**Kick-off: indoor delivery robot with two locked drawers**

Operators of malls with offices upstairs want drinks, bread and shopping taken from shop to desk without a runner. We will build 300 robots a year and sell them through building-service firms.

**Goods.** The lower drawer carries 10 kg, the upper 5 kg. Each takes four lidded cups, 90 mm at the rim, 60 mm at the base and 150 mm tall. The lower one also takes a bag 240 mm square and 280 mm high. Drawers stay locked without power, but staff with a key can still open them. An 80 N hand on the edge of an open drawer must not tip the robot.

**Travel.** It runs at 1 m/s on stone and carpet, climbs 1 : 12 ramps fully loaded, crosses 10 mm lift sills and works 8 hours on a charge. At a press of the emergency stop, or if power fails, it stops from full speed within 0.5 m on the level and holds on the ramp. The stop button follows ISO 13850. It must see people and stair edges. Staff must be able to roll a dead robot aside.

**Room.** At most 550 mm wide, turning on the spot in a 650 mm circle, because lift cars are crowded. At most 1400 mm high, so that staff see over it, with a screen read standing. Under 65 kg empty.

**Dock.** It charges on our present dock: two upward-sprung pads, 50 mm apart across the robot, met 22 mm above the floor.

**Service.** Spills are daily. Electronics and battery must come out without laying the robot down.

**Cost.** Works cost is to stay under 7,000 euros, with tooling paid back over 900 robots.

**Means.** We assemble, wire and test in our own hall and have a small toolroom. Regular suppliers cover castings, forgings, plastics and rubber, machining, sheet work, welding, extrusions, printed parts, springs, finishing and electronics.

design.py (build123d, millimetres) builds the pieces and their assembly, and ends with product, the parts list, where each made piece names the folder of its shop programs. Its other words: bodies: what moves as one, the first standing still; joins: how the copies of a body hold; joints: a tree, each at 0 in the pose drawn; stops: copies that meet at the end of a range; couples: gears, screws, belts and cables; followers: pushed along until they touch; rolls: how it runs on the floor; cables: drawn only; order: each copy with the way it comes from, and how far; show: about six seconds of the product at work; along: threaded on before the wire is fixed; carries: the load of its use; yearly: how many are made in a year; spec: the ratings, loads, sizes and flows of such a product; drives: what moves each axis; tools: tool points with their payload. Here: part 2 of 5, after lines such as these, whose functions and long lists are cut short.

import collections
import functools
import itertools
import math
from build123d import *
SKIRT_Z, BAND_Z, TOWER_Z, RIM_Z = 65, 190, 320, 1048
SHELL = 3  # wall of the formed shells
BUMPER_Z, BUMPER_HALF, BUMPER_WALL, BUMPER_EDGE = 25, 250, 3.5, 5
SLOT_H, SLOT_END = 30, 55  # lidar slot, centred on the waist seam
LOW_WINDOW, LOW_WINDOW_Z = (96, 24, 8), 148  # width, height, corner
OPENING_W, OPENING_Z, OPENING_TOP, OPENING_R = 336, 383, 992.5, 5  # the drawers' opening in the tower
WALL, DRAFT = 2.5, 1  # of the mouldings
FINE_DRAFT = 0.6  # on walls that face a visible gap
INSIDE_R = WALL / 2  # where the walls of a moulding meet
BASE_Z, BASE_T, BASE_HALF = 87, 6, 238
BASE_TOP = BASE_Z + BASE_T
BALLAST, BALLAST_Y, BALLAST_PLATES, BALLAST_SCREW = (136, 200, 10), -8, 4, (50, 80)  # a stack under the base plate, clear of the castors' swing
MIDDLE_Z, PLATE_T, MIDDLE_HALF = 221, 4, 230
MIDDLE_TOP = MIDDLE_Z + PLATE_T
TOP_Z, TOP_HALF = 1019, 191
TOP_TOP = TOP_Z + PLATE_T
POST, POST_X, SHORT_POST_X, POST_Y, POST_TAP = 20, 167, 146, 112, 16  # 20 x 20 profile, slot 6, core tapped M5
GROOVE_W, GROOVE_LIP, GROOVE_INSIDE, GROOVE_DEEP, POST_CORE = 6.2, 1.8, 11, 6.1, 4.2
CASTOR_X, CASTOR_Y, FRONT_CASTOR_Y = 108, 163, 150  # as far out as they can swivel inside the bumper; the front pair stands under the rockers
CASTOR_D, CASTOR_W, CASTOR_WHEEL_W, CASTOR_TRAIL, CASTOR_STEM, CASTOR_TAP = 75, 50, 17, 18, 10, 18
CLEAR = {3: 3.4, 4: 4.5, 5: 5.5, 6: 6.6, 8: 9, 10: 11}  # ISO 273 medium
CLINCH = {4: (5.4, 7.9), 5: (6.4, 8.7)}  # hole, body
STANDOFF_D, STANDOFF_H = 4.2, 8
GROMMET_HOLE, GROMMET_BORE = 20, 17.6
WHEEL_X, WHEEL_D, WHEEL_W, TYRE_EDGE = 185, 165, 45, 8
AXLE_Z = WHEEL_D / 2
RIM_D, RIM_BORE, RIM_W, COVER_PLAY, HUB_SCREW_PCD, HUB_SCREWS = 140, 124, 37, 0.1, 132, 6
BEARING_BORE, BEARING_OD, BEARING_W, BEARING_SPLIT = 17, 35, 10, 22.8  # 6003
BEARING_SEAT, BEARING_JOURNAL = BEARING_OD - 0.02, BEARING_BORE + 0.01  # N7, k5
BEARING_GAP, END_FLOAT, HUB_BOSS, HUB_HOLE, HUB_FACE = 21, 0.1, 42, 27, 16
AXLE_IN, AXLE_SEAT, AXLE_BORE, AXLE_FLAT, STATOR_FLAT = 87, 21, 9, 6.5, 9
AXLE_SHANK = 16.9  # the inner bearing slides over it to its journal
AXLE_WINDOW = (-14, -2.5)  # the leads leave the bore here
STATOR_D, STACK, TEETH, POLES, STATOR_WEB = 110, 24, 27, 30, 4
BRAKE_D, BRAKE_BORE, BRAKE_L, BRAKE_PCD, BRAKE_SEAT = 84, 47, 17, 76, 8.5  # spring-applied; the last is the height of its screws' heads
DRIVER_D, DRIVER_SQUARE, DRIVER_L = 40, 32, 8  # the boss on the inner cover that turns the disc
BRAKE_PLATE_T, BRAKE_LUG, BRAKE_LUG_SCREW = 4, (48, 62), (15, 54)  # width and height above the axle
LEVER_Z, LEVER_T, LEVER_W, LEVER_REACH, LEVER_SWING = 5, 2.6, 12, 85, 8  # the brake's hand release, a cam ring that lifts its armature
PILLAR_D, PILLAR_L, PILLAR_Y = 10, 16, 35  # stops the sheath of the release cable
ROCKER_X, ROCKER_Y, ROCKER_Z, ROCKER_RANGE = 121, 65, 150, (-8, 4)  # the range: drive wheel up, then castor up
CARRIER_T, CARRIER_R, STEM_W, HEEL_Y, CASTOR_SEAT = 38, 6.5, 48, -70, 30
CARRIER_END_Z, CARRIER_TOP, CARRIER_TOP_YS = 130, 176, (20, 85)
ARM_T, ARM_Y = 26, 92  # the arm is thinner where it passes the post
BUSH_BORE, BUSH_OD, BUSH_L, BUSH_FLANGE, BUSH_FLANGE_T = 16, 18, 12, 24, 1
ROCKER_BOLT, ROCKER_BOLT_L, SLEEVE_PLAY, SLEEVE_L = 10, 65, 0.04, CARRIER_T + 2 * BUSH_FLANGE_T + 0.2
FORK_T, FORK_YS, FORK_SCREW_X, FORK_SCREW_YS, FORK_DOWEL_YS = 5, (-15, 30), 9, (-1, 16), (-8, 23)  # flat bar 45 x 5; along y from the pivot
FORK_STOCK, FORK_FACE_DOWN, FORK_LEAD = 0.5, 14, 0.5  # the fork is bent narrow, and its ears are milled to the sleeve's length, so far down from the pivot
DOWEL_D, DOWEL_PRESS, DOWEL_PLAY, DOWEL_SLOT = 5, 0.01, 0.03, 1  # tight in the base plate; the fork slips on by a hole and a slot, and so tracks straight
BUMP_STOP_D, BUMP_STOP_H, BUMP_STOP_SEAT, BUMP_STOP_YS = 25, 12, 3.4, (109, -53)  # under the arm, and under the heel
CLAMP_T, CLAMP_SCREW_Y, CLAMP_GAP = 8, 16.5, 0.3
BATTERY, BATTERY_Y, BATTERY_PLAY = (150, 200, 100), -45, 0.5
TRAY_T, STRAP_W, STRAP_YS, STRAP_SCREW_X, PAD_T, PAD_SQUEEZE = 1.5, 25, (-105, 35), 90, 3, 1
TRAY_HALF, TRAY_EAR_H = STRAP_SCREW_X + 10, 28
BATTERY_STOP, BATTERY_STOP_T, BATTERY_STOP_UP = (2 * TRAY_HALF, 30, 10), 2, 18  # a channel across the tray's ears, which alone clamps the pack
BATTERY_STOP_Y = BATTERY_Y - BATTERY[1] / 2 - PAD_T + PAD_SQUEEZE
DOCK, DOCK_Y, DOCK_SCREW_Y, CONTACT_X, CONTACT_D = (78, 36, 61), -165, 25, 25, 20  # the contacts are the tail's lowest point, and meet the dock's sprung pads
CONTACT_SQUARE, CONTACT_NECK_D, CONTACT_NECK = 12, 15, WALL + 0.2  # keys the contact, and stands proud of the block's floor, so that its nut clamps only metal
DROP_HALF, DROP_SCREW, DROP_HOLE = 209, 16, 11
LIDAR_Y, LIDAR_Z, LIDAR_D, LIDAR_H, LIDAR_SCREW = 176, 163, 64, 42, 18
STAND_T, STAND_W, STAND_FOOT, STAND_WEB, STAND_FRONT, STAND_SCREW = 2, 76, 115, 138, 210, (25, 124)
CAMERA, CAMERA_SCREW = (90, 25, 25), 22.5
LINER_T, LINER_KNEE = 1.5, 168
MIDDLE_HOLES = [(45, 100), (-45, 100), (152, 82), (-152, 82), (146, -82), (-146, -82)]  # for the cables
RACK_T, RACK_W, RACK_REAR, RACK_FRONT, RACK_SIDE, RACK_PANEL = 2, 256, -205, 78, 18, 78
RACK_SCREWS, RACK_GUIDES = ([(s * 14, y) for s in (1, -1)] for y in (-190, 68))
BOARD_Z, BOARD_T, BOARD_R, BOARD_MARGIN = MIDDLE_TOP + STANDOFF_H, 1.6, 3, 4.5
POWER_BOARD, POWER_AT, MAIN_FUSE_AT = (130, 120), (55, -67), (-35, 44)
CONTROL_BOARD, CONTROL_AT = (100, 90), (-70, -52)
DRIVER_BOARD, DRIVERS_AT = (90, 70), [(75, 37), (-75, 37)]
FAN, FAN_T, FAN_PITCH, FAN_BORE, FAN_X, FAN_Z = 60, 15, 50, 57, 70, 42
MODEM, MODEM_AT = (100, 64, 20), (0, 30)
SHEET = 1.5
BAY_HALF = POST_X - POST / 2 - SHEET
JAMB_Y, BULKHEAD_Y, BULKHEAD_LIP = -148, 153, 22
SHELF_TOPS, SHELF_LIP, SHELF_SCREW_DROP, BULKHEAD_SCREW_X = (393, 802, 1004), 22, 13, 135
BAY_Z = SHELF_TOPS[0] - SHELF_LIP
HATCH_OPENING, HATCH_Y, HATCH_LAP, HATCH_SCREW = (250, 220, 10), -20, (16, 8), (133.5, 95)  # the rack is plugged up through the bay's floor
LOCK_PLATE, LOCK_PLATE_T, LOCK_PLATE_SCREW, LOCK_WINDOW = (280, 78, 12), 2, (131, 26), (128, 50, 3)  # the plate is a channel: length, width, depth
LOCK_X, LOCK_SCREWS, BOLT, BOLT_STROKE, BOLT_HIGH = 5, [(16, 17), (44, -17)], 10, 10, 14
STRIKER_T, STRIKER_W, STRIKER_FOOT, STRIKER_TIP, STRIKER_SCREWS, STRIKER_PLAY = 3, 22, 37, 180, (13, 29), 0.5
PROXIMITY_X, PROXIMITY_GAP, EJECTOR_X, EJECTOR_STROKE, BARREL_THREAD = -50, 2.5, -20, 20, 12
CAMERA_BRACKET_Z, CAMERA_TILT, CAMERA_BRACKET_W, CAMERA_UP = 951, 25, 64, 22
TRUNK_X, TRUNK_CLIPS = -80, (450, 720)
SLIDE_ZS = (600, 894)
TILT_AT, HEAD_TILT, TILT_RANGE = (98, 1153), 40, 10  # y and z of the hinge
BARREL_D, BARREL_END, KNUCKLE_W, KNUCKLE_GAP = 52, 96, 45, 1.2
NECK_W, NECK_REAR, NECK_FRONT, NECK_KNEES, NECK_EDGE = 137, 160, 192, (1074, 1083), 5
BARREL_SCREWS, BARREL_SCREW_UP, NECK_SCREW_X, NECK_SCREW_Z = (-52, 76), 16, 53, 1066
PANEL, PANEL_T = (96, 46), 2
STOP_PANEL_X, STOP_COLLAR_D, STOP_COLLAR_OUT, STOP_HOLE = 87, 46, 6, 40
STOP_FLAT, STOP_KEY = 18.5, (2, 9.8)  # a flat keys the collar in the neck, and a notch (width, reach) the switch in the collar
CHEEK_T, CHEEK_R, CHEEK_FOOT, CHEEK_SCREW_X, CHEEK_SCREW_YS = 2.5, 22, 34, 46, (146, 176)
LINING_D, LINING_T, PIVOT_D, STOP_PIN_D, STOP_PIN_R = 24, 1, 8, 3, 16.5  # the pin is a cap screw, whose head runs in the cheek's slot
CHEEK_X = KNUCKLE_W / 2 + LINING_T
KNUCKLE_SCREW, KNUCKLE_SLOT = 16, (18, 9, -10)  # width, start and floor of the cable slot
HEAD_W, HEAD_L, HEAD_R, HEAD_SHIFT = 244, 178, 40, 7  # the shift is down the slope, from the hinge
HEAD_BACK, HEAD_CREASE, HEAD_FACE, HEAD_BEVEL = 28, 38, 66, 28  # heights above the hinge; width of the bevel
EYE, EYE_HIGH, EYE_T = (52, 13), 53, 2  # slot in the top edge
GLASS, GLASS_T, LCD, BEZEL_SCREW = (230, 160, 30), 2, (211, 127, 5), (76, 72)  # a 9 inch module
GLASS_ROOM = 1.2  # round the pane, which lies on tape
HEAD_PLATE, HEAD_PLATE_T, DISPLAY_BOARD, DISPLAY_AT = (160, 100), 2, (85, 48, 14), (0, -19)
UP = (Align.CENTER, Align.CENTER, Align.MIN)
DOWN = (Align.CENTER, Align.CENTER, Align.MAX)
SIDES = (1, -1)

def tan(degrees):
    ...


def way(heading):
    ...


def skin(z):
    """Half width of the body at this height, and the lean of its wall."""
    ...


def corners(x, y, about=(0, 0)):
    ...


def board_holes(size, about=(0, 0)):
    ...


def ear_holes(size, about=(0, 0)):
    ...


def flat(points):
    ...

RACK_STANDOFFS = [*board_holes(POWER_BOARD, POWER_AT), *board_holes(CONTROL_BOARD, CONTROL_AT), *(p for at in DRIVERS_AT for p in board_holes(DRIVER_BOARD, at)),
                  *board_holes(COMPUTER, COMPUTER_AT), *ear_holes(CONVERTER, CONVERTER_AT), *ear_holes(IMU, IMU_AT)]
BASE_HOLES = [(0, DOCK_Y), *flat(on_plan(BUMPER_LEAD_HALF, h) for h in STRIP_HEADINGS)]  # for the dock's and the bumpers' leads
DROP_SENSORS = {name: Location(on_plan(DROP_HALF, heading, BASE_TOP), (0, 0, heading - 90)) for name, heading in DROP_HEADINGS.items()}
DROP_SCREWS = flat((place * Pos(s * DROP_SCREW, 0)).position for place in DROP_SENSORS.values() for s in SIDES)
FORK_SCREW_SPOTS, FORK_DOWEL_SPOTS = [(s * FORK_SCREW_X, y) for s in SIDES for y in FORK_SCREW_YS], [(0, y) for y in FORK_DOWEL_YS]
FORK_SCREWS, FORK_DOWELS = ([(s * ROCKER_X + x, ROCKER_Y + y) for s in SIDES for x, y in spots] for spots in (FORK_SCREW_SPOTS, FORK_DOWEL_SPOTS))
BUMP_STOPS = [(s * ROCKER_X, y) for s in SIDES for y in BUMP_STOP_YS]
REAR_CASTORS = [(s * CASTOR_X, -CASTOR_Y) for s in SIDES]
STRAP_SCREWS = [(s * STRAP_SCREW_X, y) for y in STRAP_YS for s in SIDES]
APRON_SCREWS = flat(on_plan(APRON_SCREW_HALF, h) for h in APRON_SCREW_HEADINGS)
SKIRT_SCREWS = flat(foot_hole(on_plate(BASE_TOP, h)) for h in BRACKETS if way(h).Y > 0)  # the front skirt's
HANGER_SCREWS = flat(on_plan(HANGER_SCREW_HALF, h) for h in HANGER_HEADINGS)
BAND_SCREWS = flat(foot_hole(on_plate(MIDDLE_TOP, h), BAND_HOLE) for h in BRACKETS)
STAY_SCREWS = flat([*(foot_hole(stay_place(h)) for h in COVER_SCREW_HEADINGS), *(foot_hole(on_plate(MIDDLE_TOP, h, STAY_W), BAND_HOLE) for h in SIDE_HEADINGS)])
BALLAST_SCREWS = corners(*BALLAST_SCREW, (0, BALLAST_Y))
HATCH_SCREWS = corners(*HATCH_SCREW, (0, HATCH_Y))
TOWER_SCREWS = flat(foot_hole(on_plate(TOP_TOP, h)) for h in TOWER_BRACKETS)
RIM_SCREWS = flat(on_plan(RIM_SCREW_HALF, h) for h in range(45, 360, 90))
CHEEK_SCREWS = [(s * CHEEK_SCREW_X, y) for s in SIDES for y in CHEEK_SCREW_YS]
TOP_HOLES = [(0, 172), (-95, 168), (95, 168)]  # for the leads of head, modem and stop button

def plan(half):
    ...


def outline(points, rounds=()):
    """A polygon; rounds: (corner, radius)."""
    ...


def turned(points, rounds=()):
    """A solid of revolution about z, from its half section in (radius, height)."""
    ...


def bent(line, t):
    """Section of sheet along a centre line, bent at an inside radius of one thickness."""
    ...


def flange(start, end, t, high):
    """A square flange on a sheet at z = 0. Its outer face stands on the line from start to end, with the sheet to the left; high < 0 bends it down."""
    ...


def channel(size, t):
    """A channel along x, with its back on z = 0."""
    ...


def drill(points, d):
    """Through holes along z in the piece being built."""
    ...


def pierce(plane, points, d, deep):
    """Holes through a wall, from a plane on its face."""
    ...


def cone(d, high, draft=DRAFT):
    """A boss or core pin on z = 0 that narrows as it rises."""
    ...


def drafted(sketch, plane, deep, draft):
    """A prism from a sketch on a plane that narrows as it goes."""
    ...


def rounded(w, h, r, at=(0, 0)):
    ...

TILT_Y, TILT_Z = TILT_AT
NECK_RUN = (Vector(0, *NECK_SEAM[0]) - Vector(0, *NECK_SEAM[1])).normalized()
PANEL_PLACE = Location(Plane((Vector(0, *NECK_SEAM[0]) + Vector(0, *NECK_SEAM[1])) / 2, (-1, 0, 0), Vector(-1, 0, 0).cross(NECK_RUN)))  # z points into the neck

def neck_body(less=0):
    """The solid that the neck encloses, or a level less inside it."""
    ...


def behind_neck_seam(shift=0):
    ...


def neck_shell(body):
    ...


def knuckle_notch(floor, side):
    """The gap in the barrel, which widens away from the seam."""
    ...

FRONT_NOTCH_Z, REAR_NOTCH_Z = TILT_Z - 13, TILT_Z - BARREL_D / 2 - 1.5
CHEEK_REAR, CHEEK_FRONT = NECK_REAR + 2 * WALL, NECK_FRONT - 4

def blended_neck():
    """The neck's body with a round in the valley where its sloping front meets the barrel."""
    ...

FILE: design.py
def make_neck_front():
    bosses = [*(Location((x, TILT_Y, TILT_Z + BARREL_SCREW_UP), (-90, 0, 0)) for x in BARREL_SCREWS), *(Location((s * NECK_SCREW_X, CHEEK_REAR + CHEEK_T, NECK_SCREW_Z), (-90, 0, 0)) for s in SIDES)]
    with BuildPart() as half:
        add(neck_shell(blended_neck()))
        add(behind_neck_seam(), mode=Mode.SUBTRACT)
        add(knuckle_notch(FRONT_NOTCH_Z, 1), mode=Mode.SUBTRACT)
        with BuildPart():
            with Locations(*bosses):
                add(cone(5.8, 26, -FINE_DRAFT))
            add(neck_body(WALL / 2), mode=Mode.INTERSECT)
        with Locations(*bosses[:2]):
            add(cone(2.35, 13, FINE_DRAFT), mode=Mode.SUBTRACT)  # for 2.9 tapping screws
        with Locations(*bosses[2:]):
            add(cone(2.35, 18, FINE_DRAFT), mode=Mode.SUBTRACT)
    return half.part


def neck_window():
    middle = PANEL_PLACE.position.Z + WALL * NECK_RUN.Y + 1
    return drafted(rounded(PANEL[0], PANEL[1] * NECK_RUN.Z, 4, (0, middle)), Plane.XZ.offset(-NECK_REAR), 65, -FINE_DRAFT)


def make_neck_rear():
    cups = [Location((x, TILT_Y, TILT_Z + BARREL_SCREW_UP), (90, 0, 0)) for x in BARREL_SCREWS]
    pads = [Location((s * NECK_SCREW_X, NECK_REAR + 1, NECK_SCREW_Z), (-90, 0, 0)) for s in SIDES]
    with BuildPart() as half:
        add(neck_shell(neck_body()))
        add(behind_neck_seam(), mode=Mode.INTERSECT)
        add(knuckle_notch(REAR_NOTCH_Z, -1), mode=Mode.SUBTRACT)
        with BuildPart():
            with Locations(*cups):
                add(cone(9.6, 26, -FINE_DRAFT))
            add(neck_body(WALL / 2), mode=Mode.INTERSECT)
        with Locations(*pads):
            add(cone(7, CHEEK_REAR - NECK_REAR - 1))
        with Locations(*[at * Pos(0, 0, WALL) for at in cups]):
            add(cone(6.2, 30, -FINE_DRAFT), mode=Mode.SUBTRACT)
        with Locations(*cups, *pads):
            Cylinder(1.6, 10, mode=Mode.SUBTRACT)
        add(neck_window(), mode=Mode.SUBTRACT)
    return half.part


def make_neck_panel():
    """The loudspeaker's grille, bonded behind the window in the neck."""
    with BuildPart() as panel:
        with BuildSketch():
            RectangleRounded(PANEL[0] + 10, PANEL[1] + 12, 4)
            with GridLocations(0, 4.5, 1, 5):
                SlotOverall(28, 2.2, mode=Mode.SUBTRACT)
        extrude(amount=PANEL_T)
    return panel.part


COLLAR_GROOVE = (BARREL_END - STOP_PANEL_X - WALL - 0.25, BARREL_END - STOP_PANEL_X + 0.05)  # takes the wall with its draft


def collar_section():
    out, r, neck = BARREL_END - STOP_PANEL_X + STOP_COLLAR_OUT, STOP_COLLAR_D / 2, STOP_HOLE / 2 - 0.1
    inner, outer = COLLAR_GROOVE
    return [(8.1, -2), (r - 1.5, -2), (r - 1, -1.5), (r - 1, inner), (neck, inner), (neck, outer), (r, outer), (r, out - 2), (r - 2, out), (17, out), (17, 0), (8.1, 0)]


def make_stop_collar():
    """The stop button's yellow ground; the barrel's end wall lies in its groove. z = 0 is the button's seat."""
    wide, reach = STOP_KEY
    with BuildPart() as collar:
        add(turned(collar_section()))
        with Locations((STOP_FLAT, 0, sum(COLLAR_GROOVE) / 2)):
            Box(5, STOP_COLLAR_D, COLLAR_GROOVE[1] - COLLAR_GROOVE[0], align=(Align.MIN, Align.CENTER, Align.CENTER), mode=Mode.SUBTRACT)
        with BuildSketch():
            with Locations((reach / 2, 0)):
                SlotOverall(reach, wide)
        extrude(amount=-2, mode=Mode.SUBTRACT)
    return collar.part


def cheek(side):
    """Flat in (y, z) of the robot, from the hinge's axis; foot and tab are bent outward."""
    y, z = lambda v: side * (v - TILT_Y), lambda v: v - TILT_Z
    foot, tab, step = z(TOP_TOP), y(CHEEK_REAR), 2 * CHEEK_T
    tab_low, tab_high, heel = z(NECK_SCREW_Z - 8), z(NECK_SCREW_Z + 8), CHEEK_SCREW_YS[0] - 9
    root, crest = y(CHEEK_REAR + step), NECK_KNEES[1] - 3
    pin = -90 - side * HEAD_TILT
    with BuildPart() as plate:
        with BuildSketch():
            add(outline([(y(heel), foot + step), (y(CHEEK_FRONT), foot + step), (y(CHEEK_FRONT), z(crest)), (y(CHEEK_FRONT - (TILT_Z - crest)), 0), (0, 0), (0, -CHEEK_R),
                         (root, tab_high), (root, z(RIM_Z - 2)), (y(heel), foot + 3 * step)], [(2, 20)]))
            Circle(CHEEK_R)
            Circle(PIVOT_D / 2 + 0.1, mode=Mode.SUBTRACT)
            SlotArc(CenterArc((0, 0), STOP_PIN_R, pin - TILT_RANGE, 2 * TILT_RANGE, mode=Mode.PRIVATE), CAP_HEADS[STOP_PIN_D][0] + 0.1, mode=Mode.SUBTRACT)
        extrude(amount=CHEEK_T)
        add(flange(*[(y(heel), foot), (y(CHEEK_FRONT), foot)][::side], CHEEK_T, CHEEK_FOOT))
        add(flange(*[(tab, tab_high - 2), (tab, tab_low)][::side], CHEEK_T, NECK_SCREW_X + 6 - CHEEK_X))
        pierce(Plane.XZ.offset(-foot), [(y(v), CHEEK_SCREW_X - CHEEK_X) for v in CHEEK_SCREW_YS], CLEAR[5], step)
        pierce(Plane.YZ.offset(tab), [(z(NECK_SCREW_Z), NECK_SCREW_X - CHEEK_X)], CLEAR[3], step)
    return plate.part


def make_right_cheek():
    return cheek(1)


def make_left_cheek():
    return cheek(-1)


# ---- Head: x across, y down the slope, z toward the screen, from the hinge's axis
def knuckle_outline():
    with BuildSketch() as shape:
        Circle(BARREL_D / 2)
        add(rounded(BARREL_D, HEAD_BACK, 0, (0, HEAD_BACK / 2)))
    return shape.sketch


KNUCKLE_TAP, KNUCKLE_R = 12, 6.5


def make_head_knuckle():
    wide, start, floor = KNUCKLE_SLOT
    with BuildPart() as knuckle:
        with BuildSketch(Plane.YZ):
            add(knuckle_outline())
        extrude(amount=KNUCKLE_W / 2, both=True)
        pierce(Plane.YZ, [(0, 0)], PIVOT_D + 0.1, KNUCKLE_W)
        with Locations(Location((KNUCKLE_W / 2, 0, -STOP_PIN_R), (0, -90, 0))):
            add(tapped_hole(STOP_PIN_D, KNUCKLE_TAP), mode=Mode.SUBTRACT)
        with BuildSketch(Plane.XY.offset(floor)):
            add(rounded(wide, 60, KNUCKLE_R, (0, start + 30)))
        extrude(amount=HEAD_BACK - floor, mode=Mode.SUBTRACT)
        with Locations(*[Location((x, y, HEAD_BACK), (180, 0, 0)) for x, y in corners(KNUCKLE_SCREW, KNUCKLE_SCREW)]):
            add(tapped_hole(4, KNUCKLE_TAP), mode=Mode.SUBTRACT)
    return knuckle.part


def make_friction_lining():
    with BuildPart() as lining:
        Cylinder(LINING_D / 2, LINING_T, align=UP)
        Hole(PIVOT_D / 2 + 0.25)
    return lining.part


def head_outline(less):
    return rounded(HEAD_W - 2 * less, HEAD_L - 2 * less, HEAD_R - less, (0, HEAD_SHIFT))


@functools.cache
def head_body(less=0):
    """The solid that the head encloses, or a level less inside it."""
    bevel = math.degrees(math.atan2(HEAD_CREASE - HEAD_BACK, HEAD_BEVEL))
    lean = (HEAD_FACE - HEAD_CREASE) * tan(DRAFT)
    rows = [(HEAD_BACK + less, HEAD_BEVEL + less * tan(bevel / 2)), (HEAD_CREASE + less * tan(45 - bevel / 2), lean + less), (HEAD_FACE, less)]
    with BuildPart() as solid:
        for z, inset in rows:
            with BuildSketch(Plane.XY.offset(z)):
                add(head_outline(inset))
        loft(ruled=True)
        fillet(solid.edges().filter_by_position(Axis.Z, rows[1][0] - 0.01, rows[1][0] + 0.01), 5 - less)
    return solid.part


BEZEL_Z = HEAD_FACE - GLASS_T - WALL
BEZEL_SCREWS = corners(*BEZEL_SCREW, (0, HEAD_SHIFT))
EYE_PLACE = Location((0, HEAD_SHIFT - HEAD_L / 2 + (HEAD_FACE - EYE_HIGH) * tan(DRAFT), EYE_HIGH), (90, 0, 0))  # z points out of the top edge


def eye_slot(out=4):
    with BuildPart() as slot:
        with BuildSketch(Plane(EYE_PLACE).offset(-4)):
            SlotOverall(*EYE)
        extrude(amount=4 + out)
    return slot.part


def head_cable_window(more=0):
    return rounded(KNUCKLE_SLOT[0] + more, 13 + more, 4 + more / 2, (0, KNUCKLE_SLOT[1] + 9))


def make_head_housing():
    bosses = [Location((x, y, BEZEL_Z), (180, 0, 0)) for x, y in BEZEL_SCREWS]
    with BuildPart() as housing:
        add(head_body())
        add(head_body(WALL), mode=Mode.SUBTRACT)
        with BuildPart():
            with Locations(*bosses):
                add(cone(7, BEZEL_Z - HEAD_BACK, -FINE_DRAFT))
            add(head_body(WALL / 2), mode=Mode.INTERSECT)
        with BuildPart(mode=Mode.SUBTRACT):
            with Locations(*bosses):
                Cylinder(2, 6, align=UP)  # M3 heat-set insert
                add(cone(3.8, BEZEL_Z - HEAD_BACK, FINE_DRAFT))
            add(head_body(WALL - 0.3), mode=Mode.INTERSECT)
        add(eye_slot(), mode=Mode.SUBTRACT)
        drill(corners(KNUCKLE_SCREW, KNUCKLE_SCREW), CLEAR[4])
        add(drafted(head_cable_window(2.6), Plane.XY.offset(HEAD_BACK + WALL), HEAD_PLATE_T + 1, DRAFT))  # keeps the cables off the head plate's edge
        add(drafted(head_cable_window(), Plane.XY.offset(HEAD_BACK + WALL), HEAD_PLATE_T + 1, -DRAFT), mode=Mode.SUBTRACT)
        with BuildSketch(Plane.XY.offset(HEAD_BACK)):
            add(head_cable_window())
        extrude(amount=WALL, mode=Mode.SUBTRACT)
    return housing.part


def round_glass(more):
    return rounded(GLASS[0] + 2 * more, GLASS[1] + 2 * more, GLASS[2] + more, (0, HEAD_SHIFT))


def make_bezel():
    """A stepped frame; the glass lies in the step and hides the screws. z = 0 is its back."""
    with BuildPart() as bezel:
        add(drafted(round_glass(GLASS_ROOM + 2), Plane.XY.offset(GLASS_T), -GLASS_T, DRAFT))
        add(drafted(head_outline(WALL + 0.2), Plane.XY.offset(GLASS_T), WALL, DRAFT))
        add(drafted(round_glass(GLASS_ROOM), Plane.XY.offset(WALL), GLASS_T, -DRAFT), mode=Mode.SUBTRACT)
        with BuildSketch():
            add(rounded(LCD[0] + 2 * GLASS_ROOM, LCD[1] + 2 * GLASS_ROOM, 3, (0, HEAD_SHIFT)))
        extrude(amount=WALL, mode=Mode.SUBTRACT)
        with Locations(*[(x, y, WALL) for x, y in BEZEL_SCREWS]):
            CounterSinkHole(CLEAR[3] / 2, 3.36, counter_sink_angle=90)  # ISO 10642 M3
    return bezel.part


def make_head_window():
    with BuildPart() as pane:
        with BuildSketch():
            SlotOverall(EYE[0] - 0.1, EYE[1] - 0.1)
        extrude(amount=EYE_T)
    return pane.part


def make_head_plate():
    with BuildPart() as plate:
        with BuildSketch():
            add(rounded(*HEAD_PLATE, 8, (0, HEAD_SHIFT - 4)))
            add(head_cable_window(3), mode=Mode.SUBTRACT)
        extrude(amount=HEAD_PLATE_T)
        drill(corners(KNUCKLE_SCREW, KNUCKLE_SCREW), CLEAR[4])
        drill(board_holes(DISPLAY_BOARD, DISPLAY_AT), STANDOFF_D)
    return plate.part


# ---- Chassis
PITCH = {3: 0.5, 4: 0.7, 5: 0.8, 6: 1, 8: 1.25, 10: 1.5}


def blind_hole(d, deep, drill_d=None, more=1):
    """Runs along +z, and ends in the point of its drill."""
    r = (drill_d or d) / 2
    steps = [(d / 2, deep), (r, deep), (r, deep + more)] if drill_d else [(r, deep + more)]
    return turned([(0, 0), (d / 2, 0), *steps, (0, deep + more + r / tan(59))])


def tapped_hole(d, deep):
    return blind_hole(d, deep, round(d - PITCH[d] + 0.01, 1), 3 * PITCH[d])


WHEEL_SWING, SEAT_SWING = (-12, 6), (-12, 8)  # how far the rocker carries wheel and castor seat along y, with room


def wheel_opening(side):
    """Round a wheel, its brake, the carrier's stem and the motor's leads, wherever the rocker takes them."""
    wheel, brake, stem, leads = WHEEL_D / 2 + 4, BRAKE_D / 2 + 6, STEM_W / 2 + 4, 12
    xs = [WHEEL_X - AXLE_IN - 26, ROCKER_X - CARRIER_T / 2 - 8, ROCKER_X + CARRIER_T / 2 - 2, WHEEL_X - WHEEL_W / 2 - 5, WHEEL_X + WHEEL_W / 2 + 5]
    half = [(side * x, y) for ends, y in zip(zip(xs, xs[1:]), (leads, stem, brake, wheel)) for x in ends]
    back, ahead = WHEEL_SWING
    return outline([(x, y + ahead) for x, y in half] + [(x, back - y) for x, y in half[::-1]], [(k, 4) for k in range(4 * len(xs) - 4)])


def make_base_plate():
    with BuildPart() as plate:
        with BuildSketch():
            add(plan(BASE_HALF))
            for s in SIDES:
                add(wheel_opening(s), mode=Mode.SUBTRACT)
                add(rounded(ARM_T + 6, CASTOR_SEAT + SEAT_SWING[1] - SEAT_SWING[0], 3, (s * ROCKER_X, FRONT_CASTOR_Y + sum(SEAT_SWING) / 2)), mode=Mode.SUBTRACT)
        extrude(amount=BASE_T)
        drill(REAR_CASTORS, CASTOR_STEM)
        drill(FORK_SCREWS + BALLAST_SCREWS, 6)
        drill(FORK_DOWELS, DOWEL_D - DOWEL_PRESS)
        drill(corners(SHORT_POST_X, POST_Y) + SKIRT_SCREWS, CLEAR[5])  # the skirt's screws have room to set its seams
        drill(flat(place.position for place in DROP_SENSORS.values()), DROP_HOLE)
        drill(BASE_HOLES, GROMMET_HOLE)
        drill(STRAP_SCREWS + BUMP_STOPS, 5)
        drill([(s * STAND_SCREW[0], STAND_SCREW[1]) for s in SIDES] + [(0, DOCK_Y + s * DOCK_SCREW_Y) for s in SIDES] + APRON_SCREWS, 4)
        drill(DROP_SCREWS, 3)
    return plate.part


def make_ballast_plate():
    with BuildPart() as plate:
        with BuildSketch():
            add(rounded(*BALLAST[:2], 8, (0, BALLAST_Y)))
        extrude(amount=BALLAST[2])
        drill(BALLAST_SCREWS, CLEAR[6])
    return plate.part


def make_middle_plate():
    with BuildPart() as plate:
        with BuildSketch():
            add(plan(MIDDLE_HALF))
        extrude(amount=PLATE_T)
        drill(corners(SHORT_POST_X, POST_Y) + corners(POST_X, POST_Y), CLEAR[5])
        drill(MIDDLE_HOLES, GROMMET_HOLE)
        drill(HANGER_SCREWS, CLEAR[4])
        drill(BAND_SCREWS + STAY_SCREWS + RACK_SCREWS + RACK_GUIDES, 4)
    return plate.part


def make_top_plate():
    with BuildPart() as plate:
        with BuildSketch():
            add(plan(TOP_HALF))
        extrude(amount=PLATE_T)
        drill(corners(POST_X, POST_Y), CLEAR[5])
        drill(TOP_HOLES, GROMMET_HOLE)
        drill(CHEEK_SCREWS, CLINCH[5][0])
        drill(TOWER_SCREWS + RIM_SCREWS, 4)
        drill(ear_holes(MODEM, MODEM_AT), 3)
    return plate.part


def post_section():
    face, inside = POST / 2, GROOVE_INSIDE / 2
    lip, floor = face - GROOVE_LIP, face - GROOVE_DEEP
    groove = [(face, GROOVE_W / 2), (lip, GROOVE_W / 2), (lip, inside), (lip - 1.5, inside), (floor, inside - (lip - 1.5 - floor))]
    with BuildSketch() as section:
        RectangleRounded(POST, POST, 1.5)
        with PolarLocations(0, 4):
            add(outline(groove + [(x, -y) for x, y in groove[::-1]]), mode=Mode.SUBTRACT)
        Circle(POST_CORE / 2, mode=Mode.SUBTRACT)
    return section.sketch


def post(length):
    with BuildPart() as profile:
        extrude(post_section(), length)
        with Locations((0, 0, POST_TAP / 2), (0, 0, length - POST_TAP / 2)):
            Cylinder(2.5, POST_TAP, mode=Mode.SUBTRACT)  # M5
    return profile.part


def make_short_post():
    return post(MIDDLE_Z - BASE_TOP)


def make_tall_post():
    return post(TOP_Z - MIDDLE_TOP)


# ---- Hub motor: z along the axle, outward; x points down
def axle_section():
    r, shank, seat, shoulder, end = BEARING_JOURNAL / 2, AXLE_SHANK / 2, AXLE_SEAT / 2, (BEARING_GAP - END_FLOAT) / 2, BEARING_GAP / 2 + BEARING_W
    return [(shank - 0.8, -AXLE_IN), (shank, 0.8 - AXLE_IN), (shank, -end - 1), (r, -end), (r, -shoulder), (seat, -shoulder), (seat, shoulder - 0.5), (seat - 0.5, shoulder), (r, shoulder), (r, end - 0.8), (r - 0.8, end)]


CLAMP_FLAT = (ROCKER_X - WHEEL_X - CARRIER_T / 2 - 0.1, ROCKER_X - WHEEL_X + CARRIER_T / 2 + 0.1)
AXLE_BORE_DEEP = AXLE_IN - 6


def axle_window(less=0):
    return rounded(AXLE_BORE - 2 * less, AXLE_WINDOW[1] - AXLE_WINDOW[0] - 2 * less, 3.2 - less, (0, sum(AXLE_WINDOW) / 2))


def make_axle():
    section = axle_section()
    with BuildPart() as axle:
        add(turned([(0, -AXLE_IN), *section, (0, section[-1][1])]))
        with Locations((0, 0, -AXLE_IN)):
            add(blind_hole(AXLE_BORE, AXLE_BORE_DEEP, more=0), mode=Mode.SUBTRACT)
        for high, (a, b) in ((AXLE_FLAT, CLAMP_FLAT), (STATOR_FLAT, (-STATOR_WEB / 2, BEARING_GAP))):  # for the clamp and for the stator
            with Locations((high, 0, (a + b) / 2)):
                Box(5, AXLE_SEAT, b - a, align=(Align.MIN, Align.CENTER, Align.CENTER), mode=Mode.SUBTRACT)
        with BuildSketch(Plane.YZ):
            add(axle_window())
        extrude(amount=AXLE_SEAT, mode=Mode.SUBTRACT)
    return axle.part


HUB_SCREW_SPOTS = flat(way(360 * k / HUB_SCREWS) * HUB_SCREW_PCD / 2 for k in range(HUB_SCREWS))
HUB_TAP, RIM_EDGE = 10, 0.5


def make_wheel_rim():
    r, bore, end, edge = RIM_D / 2, RIM_BORE / 2, RIM_W / 2, RIM_EDGE
    with BuildPart() as rim:
        add(turned([(bore + edge, -end), (r - edge, -end), (r, edge - end), (r, end - edge), (r - edge, end), (bore + edge, end), (bore, end - edge), (bore, edge - end)]))
        with Locations(*[Location((x, y, -s * end), (90 - 90 * s, 0, 0)) for x, y in HUB_SCREW_SPOTS for s in SIDES]):
            add(tapped_hole(4, HUB_TAP), mode=Mode.SUBTRACT)
    return rim.part


def cover_section():
    """Outside and bore of a hub cover, each from its inner face."""
    start, seat, back, r, spigot = BEARING_GAP / 2, BEARING_GAP / 2 + BEARING_W, WHEEL_W / 2, RIM_D / 2 - 0.3, (RIM_BORE - COVER_PLAY) / 2
    outside = [(HUB_BOSS / 2 - 0.5, start), (HUB_BOSS / 2, start + 0.5), (HUB_BOSS / 2, HUB_FACE), (spigot - 0.5, HUB_FACE), (spigot, HUB_FACE + 0.5), (spigot, RIM_W / 2), (r, RIM_W / 2), (r, back)]
    return outside, [(BEARING_SEAT / 2 + 0.5, start), (BEARING_SEAT / 2, start + 0.5), (BEARING_SEAT / 2, seat), (HUB_HOLE / 2, seat), (HUB_HOLE / 2, back)]


def make_hub_cover():
    outside, bore = cover_section()
    with BuildPart() as cover:
        add(turned(outside + bore[::-1]))
        drill(HUB_SCREW_SPOTS, CLEAR[4])
    return cover.part


def disc_driver(play=0):
    with BuildSketch() as square:
        Rectangle(DRIVER_SQUARE + play, DRIVER_SQUARE + play)
        Circle(DRIVER_D / 2 + 1.5 * play, mode=Mode.INTERSECT)
    return square.sketch


def driver_section():
    """The boss as turned, with its lead-in for the disc."""
    back, r = WHEEL_W / 2, DRIVER_D / 2
    return [(r, back), (r, back + DRIVER_L - 0.6), (r - 0.6, back + DRIVER_L), (HUB_HOLE / 2, back + DRIVER_L)]


def make_brake_cover():
    """The inner hub cover; its square boss turns the brake's disc."""
    outside, bore = cover_section()
    with BuildPart() as cover:
        add(turned(outside + driver_section() + bore[-2::-1]))
        with BuildSketch(Plane.XY.offset(WHEEL_W / 2)):
            Circle(DRIVER_D)
            Rectangle(DRIVER_SQUARE, DRIVER_SQUARE, mode=Mode.SUBTRACT)
        extrude(amount=DRIVER_L, mode=Mode.SUBTRACT)
        drill(HUB_SCREW_SPOTS, CLEAR[4])
    return cover.part


BRAKE_SCREW_SPOTS = flat(way(120 * k) * BRAKE_PCD / 2 for k in range(3))
BRAKE_LUG_SPOTS = [(-BRAKE_LUG_SCREW[1], s * BRAKE_LUG_SCREW[0]) for s in SIDES]


def make_brake_plate():
    """Centred by the axle; its lug leads the brake's torque into the carrier."""
    wide, high = BRAKE_LUG
    with BuildPart() as plate:
        with BuildSketch():
            Circle(BRAKE_D / 2 + 2)
            add(rounded(high, wide, 5, (-high / 2, 0)))
        extrude(amount=BRAKE_PLATE_T)
        Hole(BEARING_BORE / 2)
        drill(BRAKE_SCREW_SPOTS, 4)
        drill(BRAKE_LUG_SPOTS, 5)
    return plate.part


def make_tyre():
    r, bore, w = WHEEL_D / 2, RIM_D / 2 + 0.03, WHEEL_W / 2
    with BuildPart() as tyre:
        add(turned([(bore, -w), (r, -w), (r, w), (bore, w)], [(1, TYRE_EDGE), (2, TYRE_EDGE)]))
    return tyre.part


# ---- Suspension: y forward and z up, from the middle of the axle's clamp
def stop_face(k, y):
    """Height of the carrier's underside, which lies flat on a bump stop at the k-th end of its range."""
    slope = -ROCKER_RANGE[k]
    return ROCKER_Z - (ROCKER_Z - BASE_TOP - BUMP_STOP_H) / math.cos(math.radians(slope)) + (y - ROCKER_Y) * tan(slope)


CARRIER_FOOT = CLAMP_GAP - AXLE_FLAT
CARRIER_PIVOT = (ROCKER_Y, ROCKER_Z - AXLE_Z)
CARRIER_SCREWS = [*((y, -x) for x, y in BRAKE_LUG_SPOTS), (PILLAR_Y, LEVER_REACH)]  # the brake plate's, then the pillar's
CLAMP_TAP, CARRIER_LEAD = 16, 0.5


def carrier_corners():
    """From the stem along the arm to the castor's seat, over the top, and back by the heel."""
    foot, stem, arm = AXLE_Z + CARRIER_FOOT, STEM_W / 2, stop_face(0, ARM_Y)
    seat, nose = (FRONT_CASTOR_Y - s * CASTOR_SEAT / 2 for s in SIDES)
    points = [(stem, arm), (ARM_Y, arm), (seat, stop_face(0, seat)), (seat, BASE_Z), (nose, BASE_Z), (nose, CARRIER_END_Z), *((y, CARRIER_TOP) for y in CARRIER_TOP_YS[::-1]),
              (HEEL_Y, CARRIER_END_Z), (HEEL_Y, stop_face(1, HEEL_Y)), (-stem, stop_face(1, -stem)), (-stem, foot), (stem, foot)]
    return [(y, z - AXLE_Z) for y, z in points]


def carrier_outline():
    groove = AXLE_SHANK + 0.04
    with BuildSketch() as shape:
        add(outline(carrier_corners(), [*((k, CARRIER_R) for k in (0, 2, 5, 6, 7, 8, 10)), *((k, 2) for k in (3, 4, 9))]))
        with Locations((0, -groove / 2 - 0.02)):
            SlotCenterToCenter(groove, groove, rotation=90, mode=Mode.SUBTRACT)
    return shape.sketch


def make_carrier():
    """The same piece serves both sides."""
    r, half, lead = BUSH_OD / 2, CARRIER_T / 2, CARRIER_LEAD
    with BuildPart() as carrier:
        with BuildSketch(Plane.YZ):
            add(carrier_outline())
        extrude(amount=half, both=True)
        with Locations(*[(s * half, ARM_Y, 0) for s in SIDES]):
            Box(CARRIER_T - ARM_T, FRONT_CASTOR_Y, 2 * CARRIER_TOP, align=(Align.CENTER, Align.MIN, Align.CENTER), mode=Mode.SUBTRACT)
        with Locations(Location((0, *CARRIER_PIVOT), (0, 90, 0))):
            add(turned([(0, -half), (r + lead, -half), (r, lead - half), (r, half - lead), (r + lead, half), (0, half)]), mode=Mode.SUBTRACT)
        with Locations(*[(0, s * CLAMP_SCREW_Y, CARRIER_FOOT) for s in SIDES]):
            add(tapped_hole(6, CLAMP_TAP), mode=Mode.SUBTRACT)
        with Locations((0, FRONT_CASTOR_Y, BASE_Z - AXLE_Z)):
            add(tapped_hole(CASTOR_STEM, CASTOR_TAP), mode=Mode.SUBTRACT)
        pierce(Plane.YZ, CARRIER_SCREWS, CLEAR[5], CARRIER_T)
    return carrier.part


def make_axle_clamp():
    with BuildPart() as clamp:
        with BuildSketch():
            RectangleRounded(CARRIER_T, STEM_W + 6, 3)
        extrude(amount=CLAMP_T)
        drill([(0, s * CLAMP_SCREW_Y) for s in SIDES], CLEAR[6])
    return clamp.part


FORK_H, FORK_HOLE = ROCKER_Z - BASE_TOP, ROCKER_BOLT + 0.1

FORK_LEG, FORK_TOP = (SLEEVE_L + FORK_T) / 2 - FORK_STOCK, FORK_H - FORK_YS[0]
FORK_FACE_Z, FORK_OUTSIDE = FORK_H - FORK_FACE_DOWN, FORK_LEG + FORK_T / 2


def dowel_slot():
    """It points at the other dowel, and so takes up what their distance strays."""
    with BuildSketch() as slot:
        with Locations(FORK_DOWEL_SPOTS[1]):
            SlotCenterToCenter(DOWEL_SLOT, DOWEL_D + DOWEL_PLAY, rotation=90)
    return slot.sketch


def make_rocker_fork():
    """The origin lies on the base plate, under the pivot."""
    t, (rear, front) = FORK_T, FORK_YS
    with BuildPart() as fork:
        with BuildSketch(Plane.XZ.offset(-front)):
            add(bent([(-FORK_LEG, FORK_TOP), (-FORK_LEG, t / 2), (FORK_LEG, t / 2), (FORK_LEG, FORK_TOP)], t))
        extrude(amount=front - rear)
        with Locations((0, 0, FORK_FACE_Z)):
            Box(SLEEVE_L, 2 * (front - rear), FORK_TOP, align=UP, mode=Mode.SUBTRACT)
        chamfer(fork.edges().filter_by(Axis.Y).group_by(Axis.Z)[-1].sort_by(Axis.X)[1:3], FORK_LEAD)
        pierce(Plane.YZ, [(0, FORK_H)], FORK_HOLE, SLEEVE_L)
        drill(FORK_SCREW_SPOTS, CLEAR[6])
        drill(FORK_DOWEL_SPOTS[:1], DOWEL_D + DOWEL_PLAY)
        extrude(dowel_slot(), t, mode=Mode.SUBTRACT)
    return fork.part


SLEEVE_LEAD = 0.5


def sleeve_section():
    r, end = (BUSH_BORE - SLEEVE_PLAY) / 2, SLEEVE_L / 2
    return [(FORK_HOLE / 2, end), (r - SLEEVE_LEAD, end), (r, end - SLEEVE_LEAD), (r, SLEEVE_LEAD - end), (r - SLEEVE_LEAD, -end), (FORK_HOLE / 2, -end)]


def make_rocker_sleeve():
    """The rocker's journal; the bolt clamps it between the fork's ears."""
    with BuildPart() as sleeve:
        add(turned(sleeve_section()))
    return sleeve.part


# ---- Battery, dock and low sensors
def make_battery_tray():
    """Open at the rear, between the two ears that carry the stop."""
    t, w, rear, front = TRAY_T, BATTERY[0] / 2, BATTERY_STOP_Y, BATTERY_Y + BATTERY[1] / 2 + TRAY_T
    wing = STRAP_YS[0] + STRAP_W / 2
    with BuildPart() as tray:
        with BuildSketch():
            add(rounded(2 * w, front - rear - 4 * t, 0, (0, (front + rear) / 2)))
            add(rounded(2 * TRAY_HALF, wing - rear - 2 * t, 0, (0, (wing + rear) / 2 + t)))
            add(rounded(2 * TRAY_HALF, STRAP_W, 4, (0, STRAP_YS[1])))
        extrude(amount=t)
        add(flange((w, front), (-w, front), t, 22))
        for s in SIDES:
            add(flange(*[(s * (w + 3), rear), (s * TRAY_HALF, rear)][::s], t, TRAY_EAR_H))
        drill(STRAP_SCREWS, CLEAR[5])
        pierce(Plane.XZ.offset(-rear), [(s * STRAP_SCREW_X, BATTERY_STOP_UP) for s in SIDES], CLINCH[5][0], 2 * t)
    return tray.part


BATTERY_STOP_SPOTS = [(s * STRAP_SCREW_X, 0) for s in SIDES]


def make_battery_stop():
    with BuildPart() as stop:
        add(channel(BATTERY_STOP, BATTERY_STOP_T))
        drill(BATTERY_STOP_SPOTS, CLEAR[5])
    return stop.part


STRAP_RISE = BATTERY[2] + BATTERY_PLAY  # the straps only guide the pack


def make_battery_strap():
    """z = 0 is the underside of its top."""
    t, leg = TRAY_T, BATTERY[0] / 2 + TRAY_T / 2 + BATTERY_PLAY
    half = [(leg, t / 2), (leg, t / 2 - STRAP_RISE), (TRAY_HALF, t / 2 - STRAP_RISE)]
    with BuildPart() as strap:
        with BuildSketch(Plane.XZ):
            add(bent([(-x, z) for x, z in half[::-1]] + half, t))
        extrude(amount=STRAP_W / 2, both=True)
        drill([(s * STRAP_SCREW_X, 0) for s in SIDES], CLEAR[5])
    return strap.part


def make_battery_pad():
    with BuildPart() as pad:
        with BuildSketch():
            RectangleRounded(BATTERY[0] - 20, STRAP_W - 1, 3)
        extrude(amount=PAD_T)
    return pad.part


def dock_room():
    with BuildPart() as room:
        add(drafted(rounded(DOCK[0] - 2 * WALL, DOCK[1] - 2 * WALL, 3), Plane.XY, WALL - DOCK[2], DRAFT))
        fillet(room.edges().group_by(Axis.Z)[0], INSIDE_R)
    return room.part


def make_contact_block():
    """Hangs under the base plate, from z = 0."""
    with BuildPart() as block:
        add(drafted(rounded(DOCK[0], DOCK[1], 3 + WALL), Plane.XY, -DOCK[2], DRAFT))
        add(drafted(rounded(24, 2 * DOCK_SCREW_Y + 12, 5), Plane.XY, -3, DRAFT))
        fillet(block.edges().filter_by(Axis.X).group_by(Axis.Z)[1].sort_by(lambda e: abs(e.center().Y))[:2], INSIDE_R)  # the ears' roots
        add(dock_room(), mode=Mode.SUBTRACT)
        drill([(0, s * DOCK_SCREW_Y) for s in SIDES], CLEAR[4])
        with Locations(*[(s * CONTACT_X, 0, -DOCK[2]) for s in SIDES]):
            add(drafted(rounded(CONTACT_SQUARE + 0.2, CONTACT_SQUARE + 0.2, 1), Plane.XY, WALL, -DRAFT), mode=Mode.SUBTRACT)
    return block.part


CONTACT_T, CONTACT_STEM = 4, 13


def contact_section():
    r, neck = CONTACT_D / 2, CONTACT_NECK_D / 2
    return [(0, -CONTACT_T), (r - 1, -CONTACT_T), (r, 1 - CONTACT_T), (r, 0), (neck, 0), (neck, CONTACT_NECK), (2.5, CONTACT_NECK), (2.5, CONTACT_STEM - 0.6), (1.9, CONTACT_STEM), (0, CONTACT_STEM)]  # M5


def make_charging_contact():
    with BuildPart() as contact:
        add(turned(contact_section()))
        with BuildSketch():
            Circle(CONTACT_D)
            Rectangle(CONTACT_SQUARE, CONTACT_SQUARE, mode=Mode.SUBTRACT)
        extrude(amount=CONTACT_NECK, mode=Mode.SUBTRACT)
    return contact.part


def make_lidar_stand():
    """z = 0 is the underside of the lidar's shelf; the low camera hangs on its front lip."""
    t, foot = STAND_T, BASE_TOP - LIDAR_Z + STAND_T
    with BuildPart() as stand:
        with BuildSketch(Plane.YZ):
            add(bent([(STAND_FOOT, foot + t / 2), (STAND_WEB, foot + t / 2), (STAND_WEB, t / 2), (STAND_FRONT - t / 2, t / 2), (STAND_FRONT - t / 2, LOW_WINDOW_Z - LIDAR_Z - 8)], t))
        extrude(amount=STAND_W / 2, both=True)
        drill([(s * STAND_SCREW[0], STAND_SCREW[1]) for s in SIDES], CLEAR[4])
        drill(corners(LIDAR_SCREW, LIDAR_SCREW, (0, LIDAR_Y)), CLEAR[3])
        pierce(Plane.XZ.offset(-STAND_FRONT), [(s * CAMERA_SCREW, LOW_WINDOW_Z - LIDAR_Z + t) for s in SIDES], CLEAR[3], 2 * t)
        pierce(Plane.XZ.offset(-STAND_WEB), [(s * CAMERA_SCREW, LOW_WINDOW_Z - LIDAR_Z + t) for s in SIDES], 12, 2 * t)  # for the driver
    return stand.part


LINER_Z, LINER_Y = BAND_Z - SLOT_H / 2 - LINER_T, POST_Y + POST / 2


LINER_SCREW_Z = BAND_Z + 7
LINER_LINE = [(LINER_KNEE, LINER_Y + LINER_T / 2), (MIDDLE_HALF - 2, SLOT_END - 2)]  # the middle of the wall's wing
LINER_HALF, LIDAR_HOLE = skin(LINER_Z)[0] - SHELL - 0.7, LIDAR_D + 3


def make_slot_wall():
    """Closes the lidar slot behind."""
    with BuildPart() as wall:
        with BuildSketch():
            add(bent([(-x, y) for x, y in LINER_LINE[::-1]] + LINER_LINE, LINER_T))
        extrude(amount=MIDDLE_Z - LINER_Z - 0.5)
        pierce(Plane.XZ.offset(-LINER_Y), [(s * SHORT_POST_X, LINER_SCREW_Z - LINER_Z) for s in SIDES], CLEAR[4], 2 * LINER_T)
    return wall.part


def make_slot_floor():
    t, (knee, _), (tip, end) = LINER_T, *LINER_LINE
    edge = [(knee, LINER_Y + 3 * t), (knee, LINER_Y + 2 * t), (tip + 2 * t, end), (BUMPER_HALF, end), (BUMPER_HALF, BUMPER_HALF)]
    with BuildPart() as floor:
        with BuildSketch():
            add(outline(edge + [(-x, y) for x, y in edge[::-1]]))
            add(plan(LINER_HALF), mode=Mode.INTERSECT)
            with Locations((0, LIDAR_Y)):
                Circle(LIDAR_HOLE / 2, mode=Mode.SUBTRACT)
        extrude(amount=t)
        add(flange((4 * t - knee, LINER_Y + t), (knee - 4 * t, LINER_Y + t), t, SLOT_H + 4))
        pierce(Plane.XZ.offset(-LINER_Y - t), [(s * SHORT_POST_X, LINER_SCREW_Z - LINER_Z) for s in SIDES], CLEAR[4], 2 * t)
    return floor.part


# ---- Control rack
def make_control_rack():
    t, w = RACK_T, RACK_W / 2
    with BuildPart() as rack:
        with BuildSketch():
            add(rounded(RACK_W - 4 * t, RACK_FRONT - RACK_REAR - 2 * t, 0, (0, (RACK_FRONT + RACK_REAR) / 2 + t)))
            for x, y in RACK_GUIDES:  # open slots, which slide under the guide screws
                with Locations((x, y + 10)):
                    SlotCenterToCenter(20, CLEAR[4], rotation=90, mode=Mode.SUBTRACT)
        extrude(amount=t)
        for s in SIDES:
            add(flange(*[(s * w, RACK_REAR + 5 * t), (s * w, RACK_FRONT)][::s], t, RACK_SIDE))
        add(flange((10 * t - w, RACK_REAR), (w - 10 * t, RACK_REAR), t, RACK_PANEL))
        drill(RACK_STANDOFFS, STANDOFF_D)
        drill(RACK_SCREWS, CLEAR[4])
        panel = Plane.XZ.offset(-RACK_REAR)
        pierce(panel, [(FAN_X, FAN_Z)], FAN_BORE - 3, 2 * t)
        pierce(panel, corners(FAN_PITCH / 2, FAN_PITCH / 2, (FAN_X, FAN_Z)), CLINCH[4][0], 2 * t)
        with BuildSketch(panel):  # hand hold
            with Locations((-FAN_X / 2, RACK_PANEL - 22)):
                SlotOverall(90, 22)
        extrude(amount=-t, mode=Mode.SUBTRACT)
    return rack.part


def bare_board(size):
    with BuildPart() as board:
        with BuildSketch():
            RectangleRounded(*size, BOARD_R)
        extrude(amount=BOARD_T)
        drill(board_holes(size), 3.2)
    return board.part


def make_power_board():
    with BuildPart() as board:
        add(bare_board(POWER_BOARD))
        drill([MAIN_FUSE_AT], 2.4)  # the fuse holder's peg
    return board.part


def make_control_board():
    return bare_board(CONTROL_BOARD)


def make_driver_board():
    return bare_board(DRIVER_BOARD)


# ---- Drawer bay
SHELF_SCREW_ZS = [top - SHELF_SCREW_DROP for top in SHELF_TOPS]


def bay_wall(side):
    """Flat in (y, z) of the robot; the jamb is bent outward."""
    with BuildPart() as wall:
        with BuildSketch():
            add(rounded(BULKHEAD_Y - JAMB_Y - 4 * SHEET, SHELF_TOPS[-1] - BAY_Z, 0, (side * (BULKHEAD_Y + JAMB_Y) / 2, (SHELF_TOPS[-1] + BAY_Z) / 2)))
        extrude(amount=SHEET)
        add(flange(*[(side * JAMB_Y, SHELF_TOPS[-1]), (side * JAMB_Y, BAY_Z)][::side], SHEET, OPENING_W / 2 - BAY_HALF))
        drill([(s * POST_Y, z) for s in SIDES for z in (*SHELF_SCREW_ZS, *SLIDE_ZS)], CLEAR[4])
    return wall.part


def make_right_wall():
    return bay_wall(1)


def make_left_wall():
    return bay_wall(-1)


def make_shelf():
    t, relief = SHEET, 3.5 * SHEET
    with BuildPart() as shelf:
        with BuildSketch():
            add(rounded(2 * BAY_HALF - 4 * t, BULKHEAD_Y - JAMB_Y - 4 * t, 0, (0, (BULKHEAD_Y + JAMB_Y) / 2)))
        extrude(amount=t)
        for s, y in zip(SIDES, (JAMB_Y, BULKHEAD_Y)):
            add(flange(*[(s * BAY_HALF, JAMB_Y + relief), (s * BAY_HALF, BULKHEAD_Y - relief)][::s], t, -SHELF_LIP))
            add(flange(*[(relief - BAY_HALF, y), (BAY_HALF - relief, y)][::s], t, -SHELF_LIP))
        pierce(Plane.YZ, [(s * POST_Y, t - SHELF_SCREW_DROP) for s in SIDES], CLEAR[4], POST_X)
        pierce(Plane.XZ.offset(-BULKHEAD_Y), [(s * BULKHEAD_SCREW_X, t - SHELF_SCREW_DROP) for s in SIDES], CLINCH[4][0], 2 * t)
    return shelf.part


def make_bay_floor():
    """The lowest shelf, open above the control rack."""
    with BuildPart() as floor:
        add(make_shelf())
        with BuildSketch():
            add(rounded(*HATCH_OPENING, (0, HATCH_Y)))
        extrude(amount=SHEET, mode=Mode.SUBTRACT)
        drill(HATCH_SCREWS, CLINCH[4][0])
    return floor.part


def make_floor_hatch():
    with BuildPart() as hatch:
        with BuildSketch():
            add(rounded(HATCH_OPENING[0] + 2 * HATCH_LAP[0], HATCH_OPENING[1] + 2 * HATCH_LAP[1], 6, (0, HATCH_Y)))
        extrude(amount=SHEET)
        drill(HATCH_SCREWS, CLEAR[4])
    return hatch.part


BULKHEAD_SCREWS = [(s * BULKHEAD_SCREW_X, z) for z in SHELF_SCREW_ZS for s in SIDES]
LOCK_SPOTS = [(LOCK_X + x, up) for x, up in LOCK_SCREWS]
LOCK_PLATE_SCREWS = [spot for z in SLIDE_ZS for spot in corners(*LOCK_PLATE_SCREW, (0, z))]
CAMERA_BRACKET_SCREWS = [(s * CAMERA_SCREW, CAMERA_BRACKET_Z - 13) for s in SIDES]
CLIP_SCREWS = [(TRUNK_X + 22, z) for z in TRUNK_CLIPS]


def make_bulkhead():
    """Flat in (x, z) of the robot; z = 0 is its outer face. The lips lie outside the walls, and stiffen it."""
    w = BAY_HALF + 2 * SHEET + 0.5
    with BuildPart() as plate:
        with BuildSketch():
            add(rounded(2 * w - 4 * SHEET, SHELF_TOPS[-1] - BAY_Z, 0, (0, (SHELF_TOPS[-1] + BAY_Z) / 2)))
            for z in SLIDE_ZS:
                add(rounded(*LOCK_WINDOW, (0, z)), mode=Mode.SUBTRACT)
        extrude(amount=SHEET)
        for s in SIDES:
            add(flange(*[(s * w, BAY_Z), (s * w, SHELF_TOPS[-1])][::s], SHEET, BULKHEAD_LIP))
        drill(BULKHEAD_SCREWS, CLEAR[4])
        drill(LOCK_PLATE_SCREWS + CAMERA_BRACKET_SCREWS + CLIP_SCREWS, CLINCH[4][0])
    return plate.part


def make_lock_plate():
    """Carries lock, ejector and switch, and comes out through the drawer's opening; z points into the bay."""
    with BuildPart() as plate:
        add(channel(LOCK_PLATE, LOCK_PLATE_T))
        with BuildSketch():
            RectangleRounded(STRIKER_T + 4, STRIKER_W + 7, 2)
        extrude(amount=LOCK_PLATE_T, mode=Mode.SUBTRACT)
        drill(corners(*LOCK_PLATE_SCREW), CLEAR[4])
        drill(LOCK_SPOTS, CLINCH[4][0])
        drill([(PROXIMITY_X, 0), (EJECTOR_X, 0)], BARREL_THREAD + 0.3)
    return plate.part


CAMERA_SEAT = Pos(0, 0, TRAY_T / 2) * Rot(CAMERA_TILT, 0, 0) * Pos(0, CAMERA_UP, TRAY_T / 2)  # on the bracket


def make_camera_bracket():
    """y points up the bulkhead, z away from it; the origin is at the bend."""
    t, tip = TRAY_T, way(CAMERA_TILT) * (CAMERA_UP + 10)
    with BuildPart() as plate:
        with BuildSketch(Plane.YZ):
            add(bent([(-21, t / 2), (0, t / 2), (tip.X, t / 2 + tip.Y)], t))
        extrude(amount=CAMERA_BRACKET_W / 2, both=True)
        drill([(x, z - CAMERA_BRACKET_Z) for x, z in CAMERA_BRACKET_SCREWS], CLEAR[4])
        pierce(CAMERA_SEAT, [(s * CAMERA_SCREW, 0) for s in SIDES], CLEAR[3], 2 * t)
    return plate.part


# ---- Standard parts
BUTTON_HEADS = {3: (5.7, 1.65, 2), 4: (7.6, 2.2, 2.5), 5: (9.5, 2.75, 3), 6: (10.5, 3.3, 4), 8: (14, 4.4, 5)}  # ISO 7380: head, height, key
CAP_HEADS = {3: (5.5, 3, 2.5), 5: (8.5, 5, 4), 6: (10, 6, 5), 8: (13, 8, 6), 10: (16, 10, 8)}  # ISO 4762


def ring(bore, od, high):
    with BuildPart() as part:
        Cylinder(od / 2, high, align=UP)
        Hole(bore / 2)
    return part.part


def hexagon(flats, low, high):
    with BuildPart() as prism:
        with BuildSketch(Plane.XY.offset(low)):
            RegularPolygon(flats / 2, 6, major_radius=False)
        extrude(amount=high - low)
    return prism.part


def shank(d, length):
    lead = min(0.12 * d, 0.6)
    return [(0, -length), (d / 2 - lead, -length), (d / 2, lead - length), (d / 2, 0)]


@functools.cache
def make_button_screw(d, length):
    head, high, key = BUTTON_HEADS[d]
    with BuildPart() as screw:
        with BuildSketch(Plane.XZ):
            with BuildLine():
                Polyline((0.2 * head, high), (0, high), *shank(d, length), (head / 2, 0), (head / 2, 0.15 * high))
                ThreePointArc((head / 2, 0.15 * high), (0.37 * head, 0.68 * high), (0.2 * head, high))
            make_face()
        revolve(axis=Axis.Z)
        add(hexagon(key, 0.4 * high, high), mode=Mode.SUBTRACT)
    return screw.part


def make_cap_screw(d, length):
    head, high, key = CAP_HEADS[d]
    with BuildPart() as screw:
        add(turned([*shank(d, length), (head / 2, 0), (head / 2, 0.9 * high), (0.45 * head, high), (0, high)]))
        add(hexagon(key, 0.45 * high, high), mode=Mode.SUBTRACT)
    return screw.part


def make_countersunk_screw(d, length):
    with BuildPart() as screw:
        add(turned([*shank(d, length)[:3], (d / 2, -0.62 * d), (1.12 * d, 0), (0, 0)]))
        add(hexagon(BUTTON_HEADS[d][2], -0.4 * d, 0), mode=Mode.SUBTRACT)
    return screw.part


def make_tapping_screw(d, length):
    with BuildPart() as screw:
        add(turned([(0, -length), (0.1 * d, -length), (d / 2, 0.8 * d - length), (d / 2, 0), (0.95 * d, 0), (0.95 * d, 0.48 * d), (0.62 * d, 0.83 * d), (0, 0.83 * d)]))
        with Locations(*[Location((0, 0, 0.83 * d), (0, 0, turn)) for turn in (0, 90)]):
            Box(d, 0.25 * d, d, mode=Mode.SUBTRACT)
    return screw.part


def make_nut(d, flats, high, collar=0):
    """A hexagon nut; with a collar, one with a nylon insert."""
    with BuildPart() as nut:
        add(hexagon(flats, 0, high))
        if collar:
            add(turned([(0, high), (0.47 * flats, high), (0.4 * flats, high + collar), (0, high + collar)]))
        Hole(d / 2)
    return nut.part


def make_dome_nut():
    with BuildPart() as nut:
        add(hexagon(7, 0, 3.2))
        add(turned([(0, 3.2), (3.3, 3.2), (3.3, 8), (0, 8)], [(2, 3.2)]))
        Cylinder(2, 4.8, align=UP, mode=Mode.SUBTRACT)
    return nut.part


@functools.cache
def make_clinch_nut(d):
    hole, od = CLINCH[d]
    with BuildPart() as nut:
        add(turned([(d / 2, -0.9), (hole / 2, -0.9), (hole / 2, 0), (od / 2, 0), (od / 2, 2), (d / 2, 2)]))
    return nut.part


def make_insert(d, length):
    with BuildPart() as insert:
        Cylinder(d / 2 + 0.5, length, align=DOWN)
        Hole(d / 2)
    return insert.part


MAGNET_D, MAGNET_T = 8, 3


def make_magnet():
    with BuildPart() as magnet:
        Cylinder(MAGNET_D / 2, MAGNET_T, align=UP)
        chamfer(magnet.edges().filter_by(GeomType.CIRCLE), 0.2)
    return magnet.part


def make_slot_nut():
    """z = 0 bears under the groove's lips; the groove runs along x."""
    half = [(2.9, 1.3), (2.9, 0), (5.2, 0), (5.2, -1.4), (3.2, -3.4)]
    with BuildPart() as nut:
        with BuildSketch(Plane.YZ):
            add(outline(half + [(-y, z) for y, z in half[::-1]]))
        extrude(amount=6, both=True)
        Hole(2)
    return nut.part


DISC_HIGH, DISC_SQUEEZE = 1.25, 0.15  # DIN 2093 A 16


def make_disc_spring():
    with BuildPart() as disc:
        add(turned([(8, 0), (8, 0.9), (4.1, DISC_HIGH - DISC_SQUEEZE), (4.1, DISC_HIGH - DISC_SQUEEZE - 0.9)]))  # drawn as fitted
    return disc.part


def make_bush():
    """Its flange lies on z = 0; drawn as fitted."""
    r, bore = BUSH_OD / 2 + 0.02, BUSH_BORE / 2 + 0.025
    with BuildPart() as bush:
        add(turned([(bore, BUSH_FLANGE_T - BUSH_L), (r - 0.5, BUSH_FLANGE_T - BUSH_L), (r, BUSH_FLANGE_T - BUSH_L + 0.8), (r, 0), (BUSH_FLANGE / 2, 0), (BUSH_FLANGE / 2, BUSH_FLANGE_T), (bore, BUSH_FLANGE_T)]))
    return bush.part


def make_dowel():
    with BuildPart() as dowel:
        Cylinder(DOWEL_D / 2, 2 * DOWEL_D, align=UP)
        chamfer(dowel.edges().filter_by(GeomType.CIRCLE), 0.5)
    return dowel.part
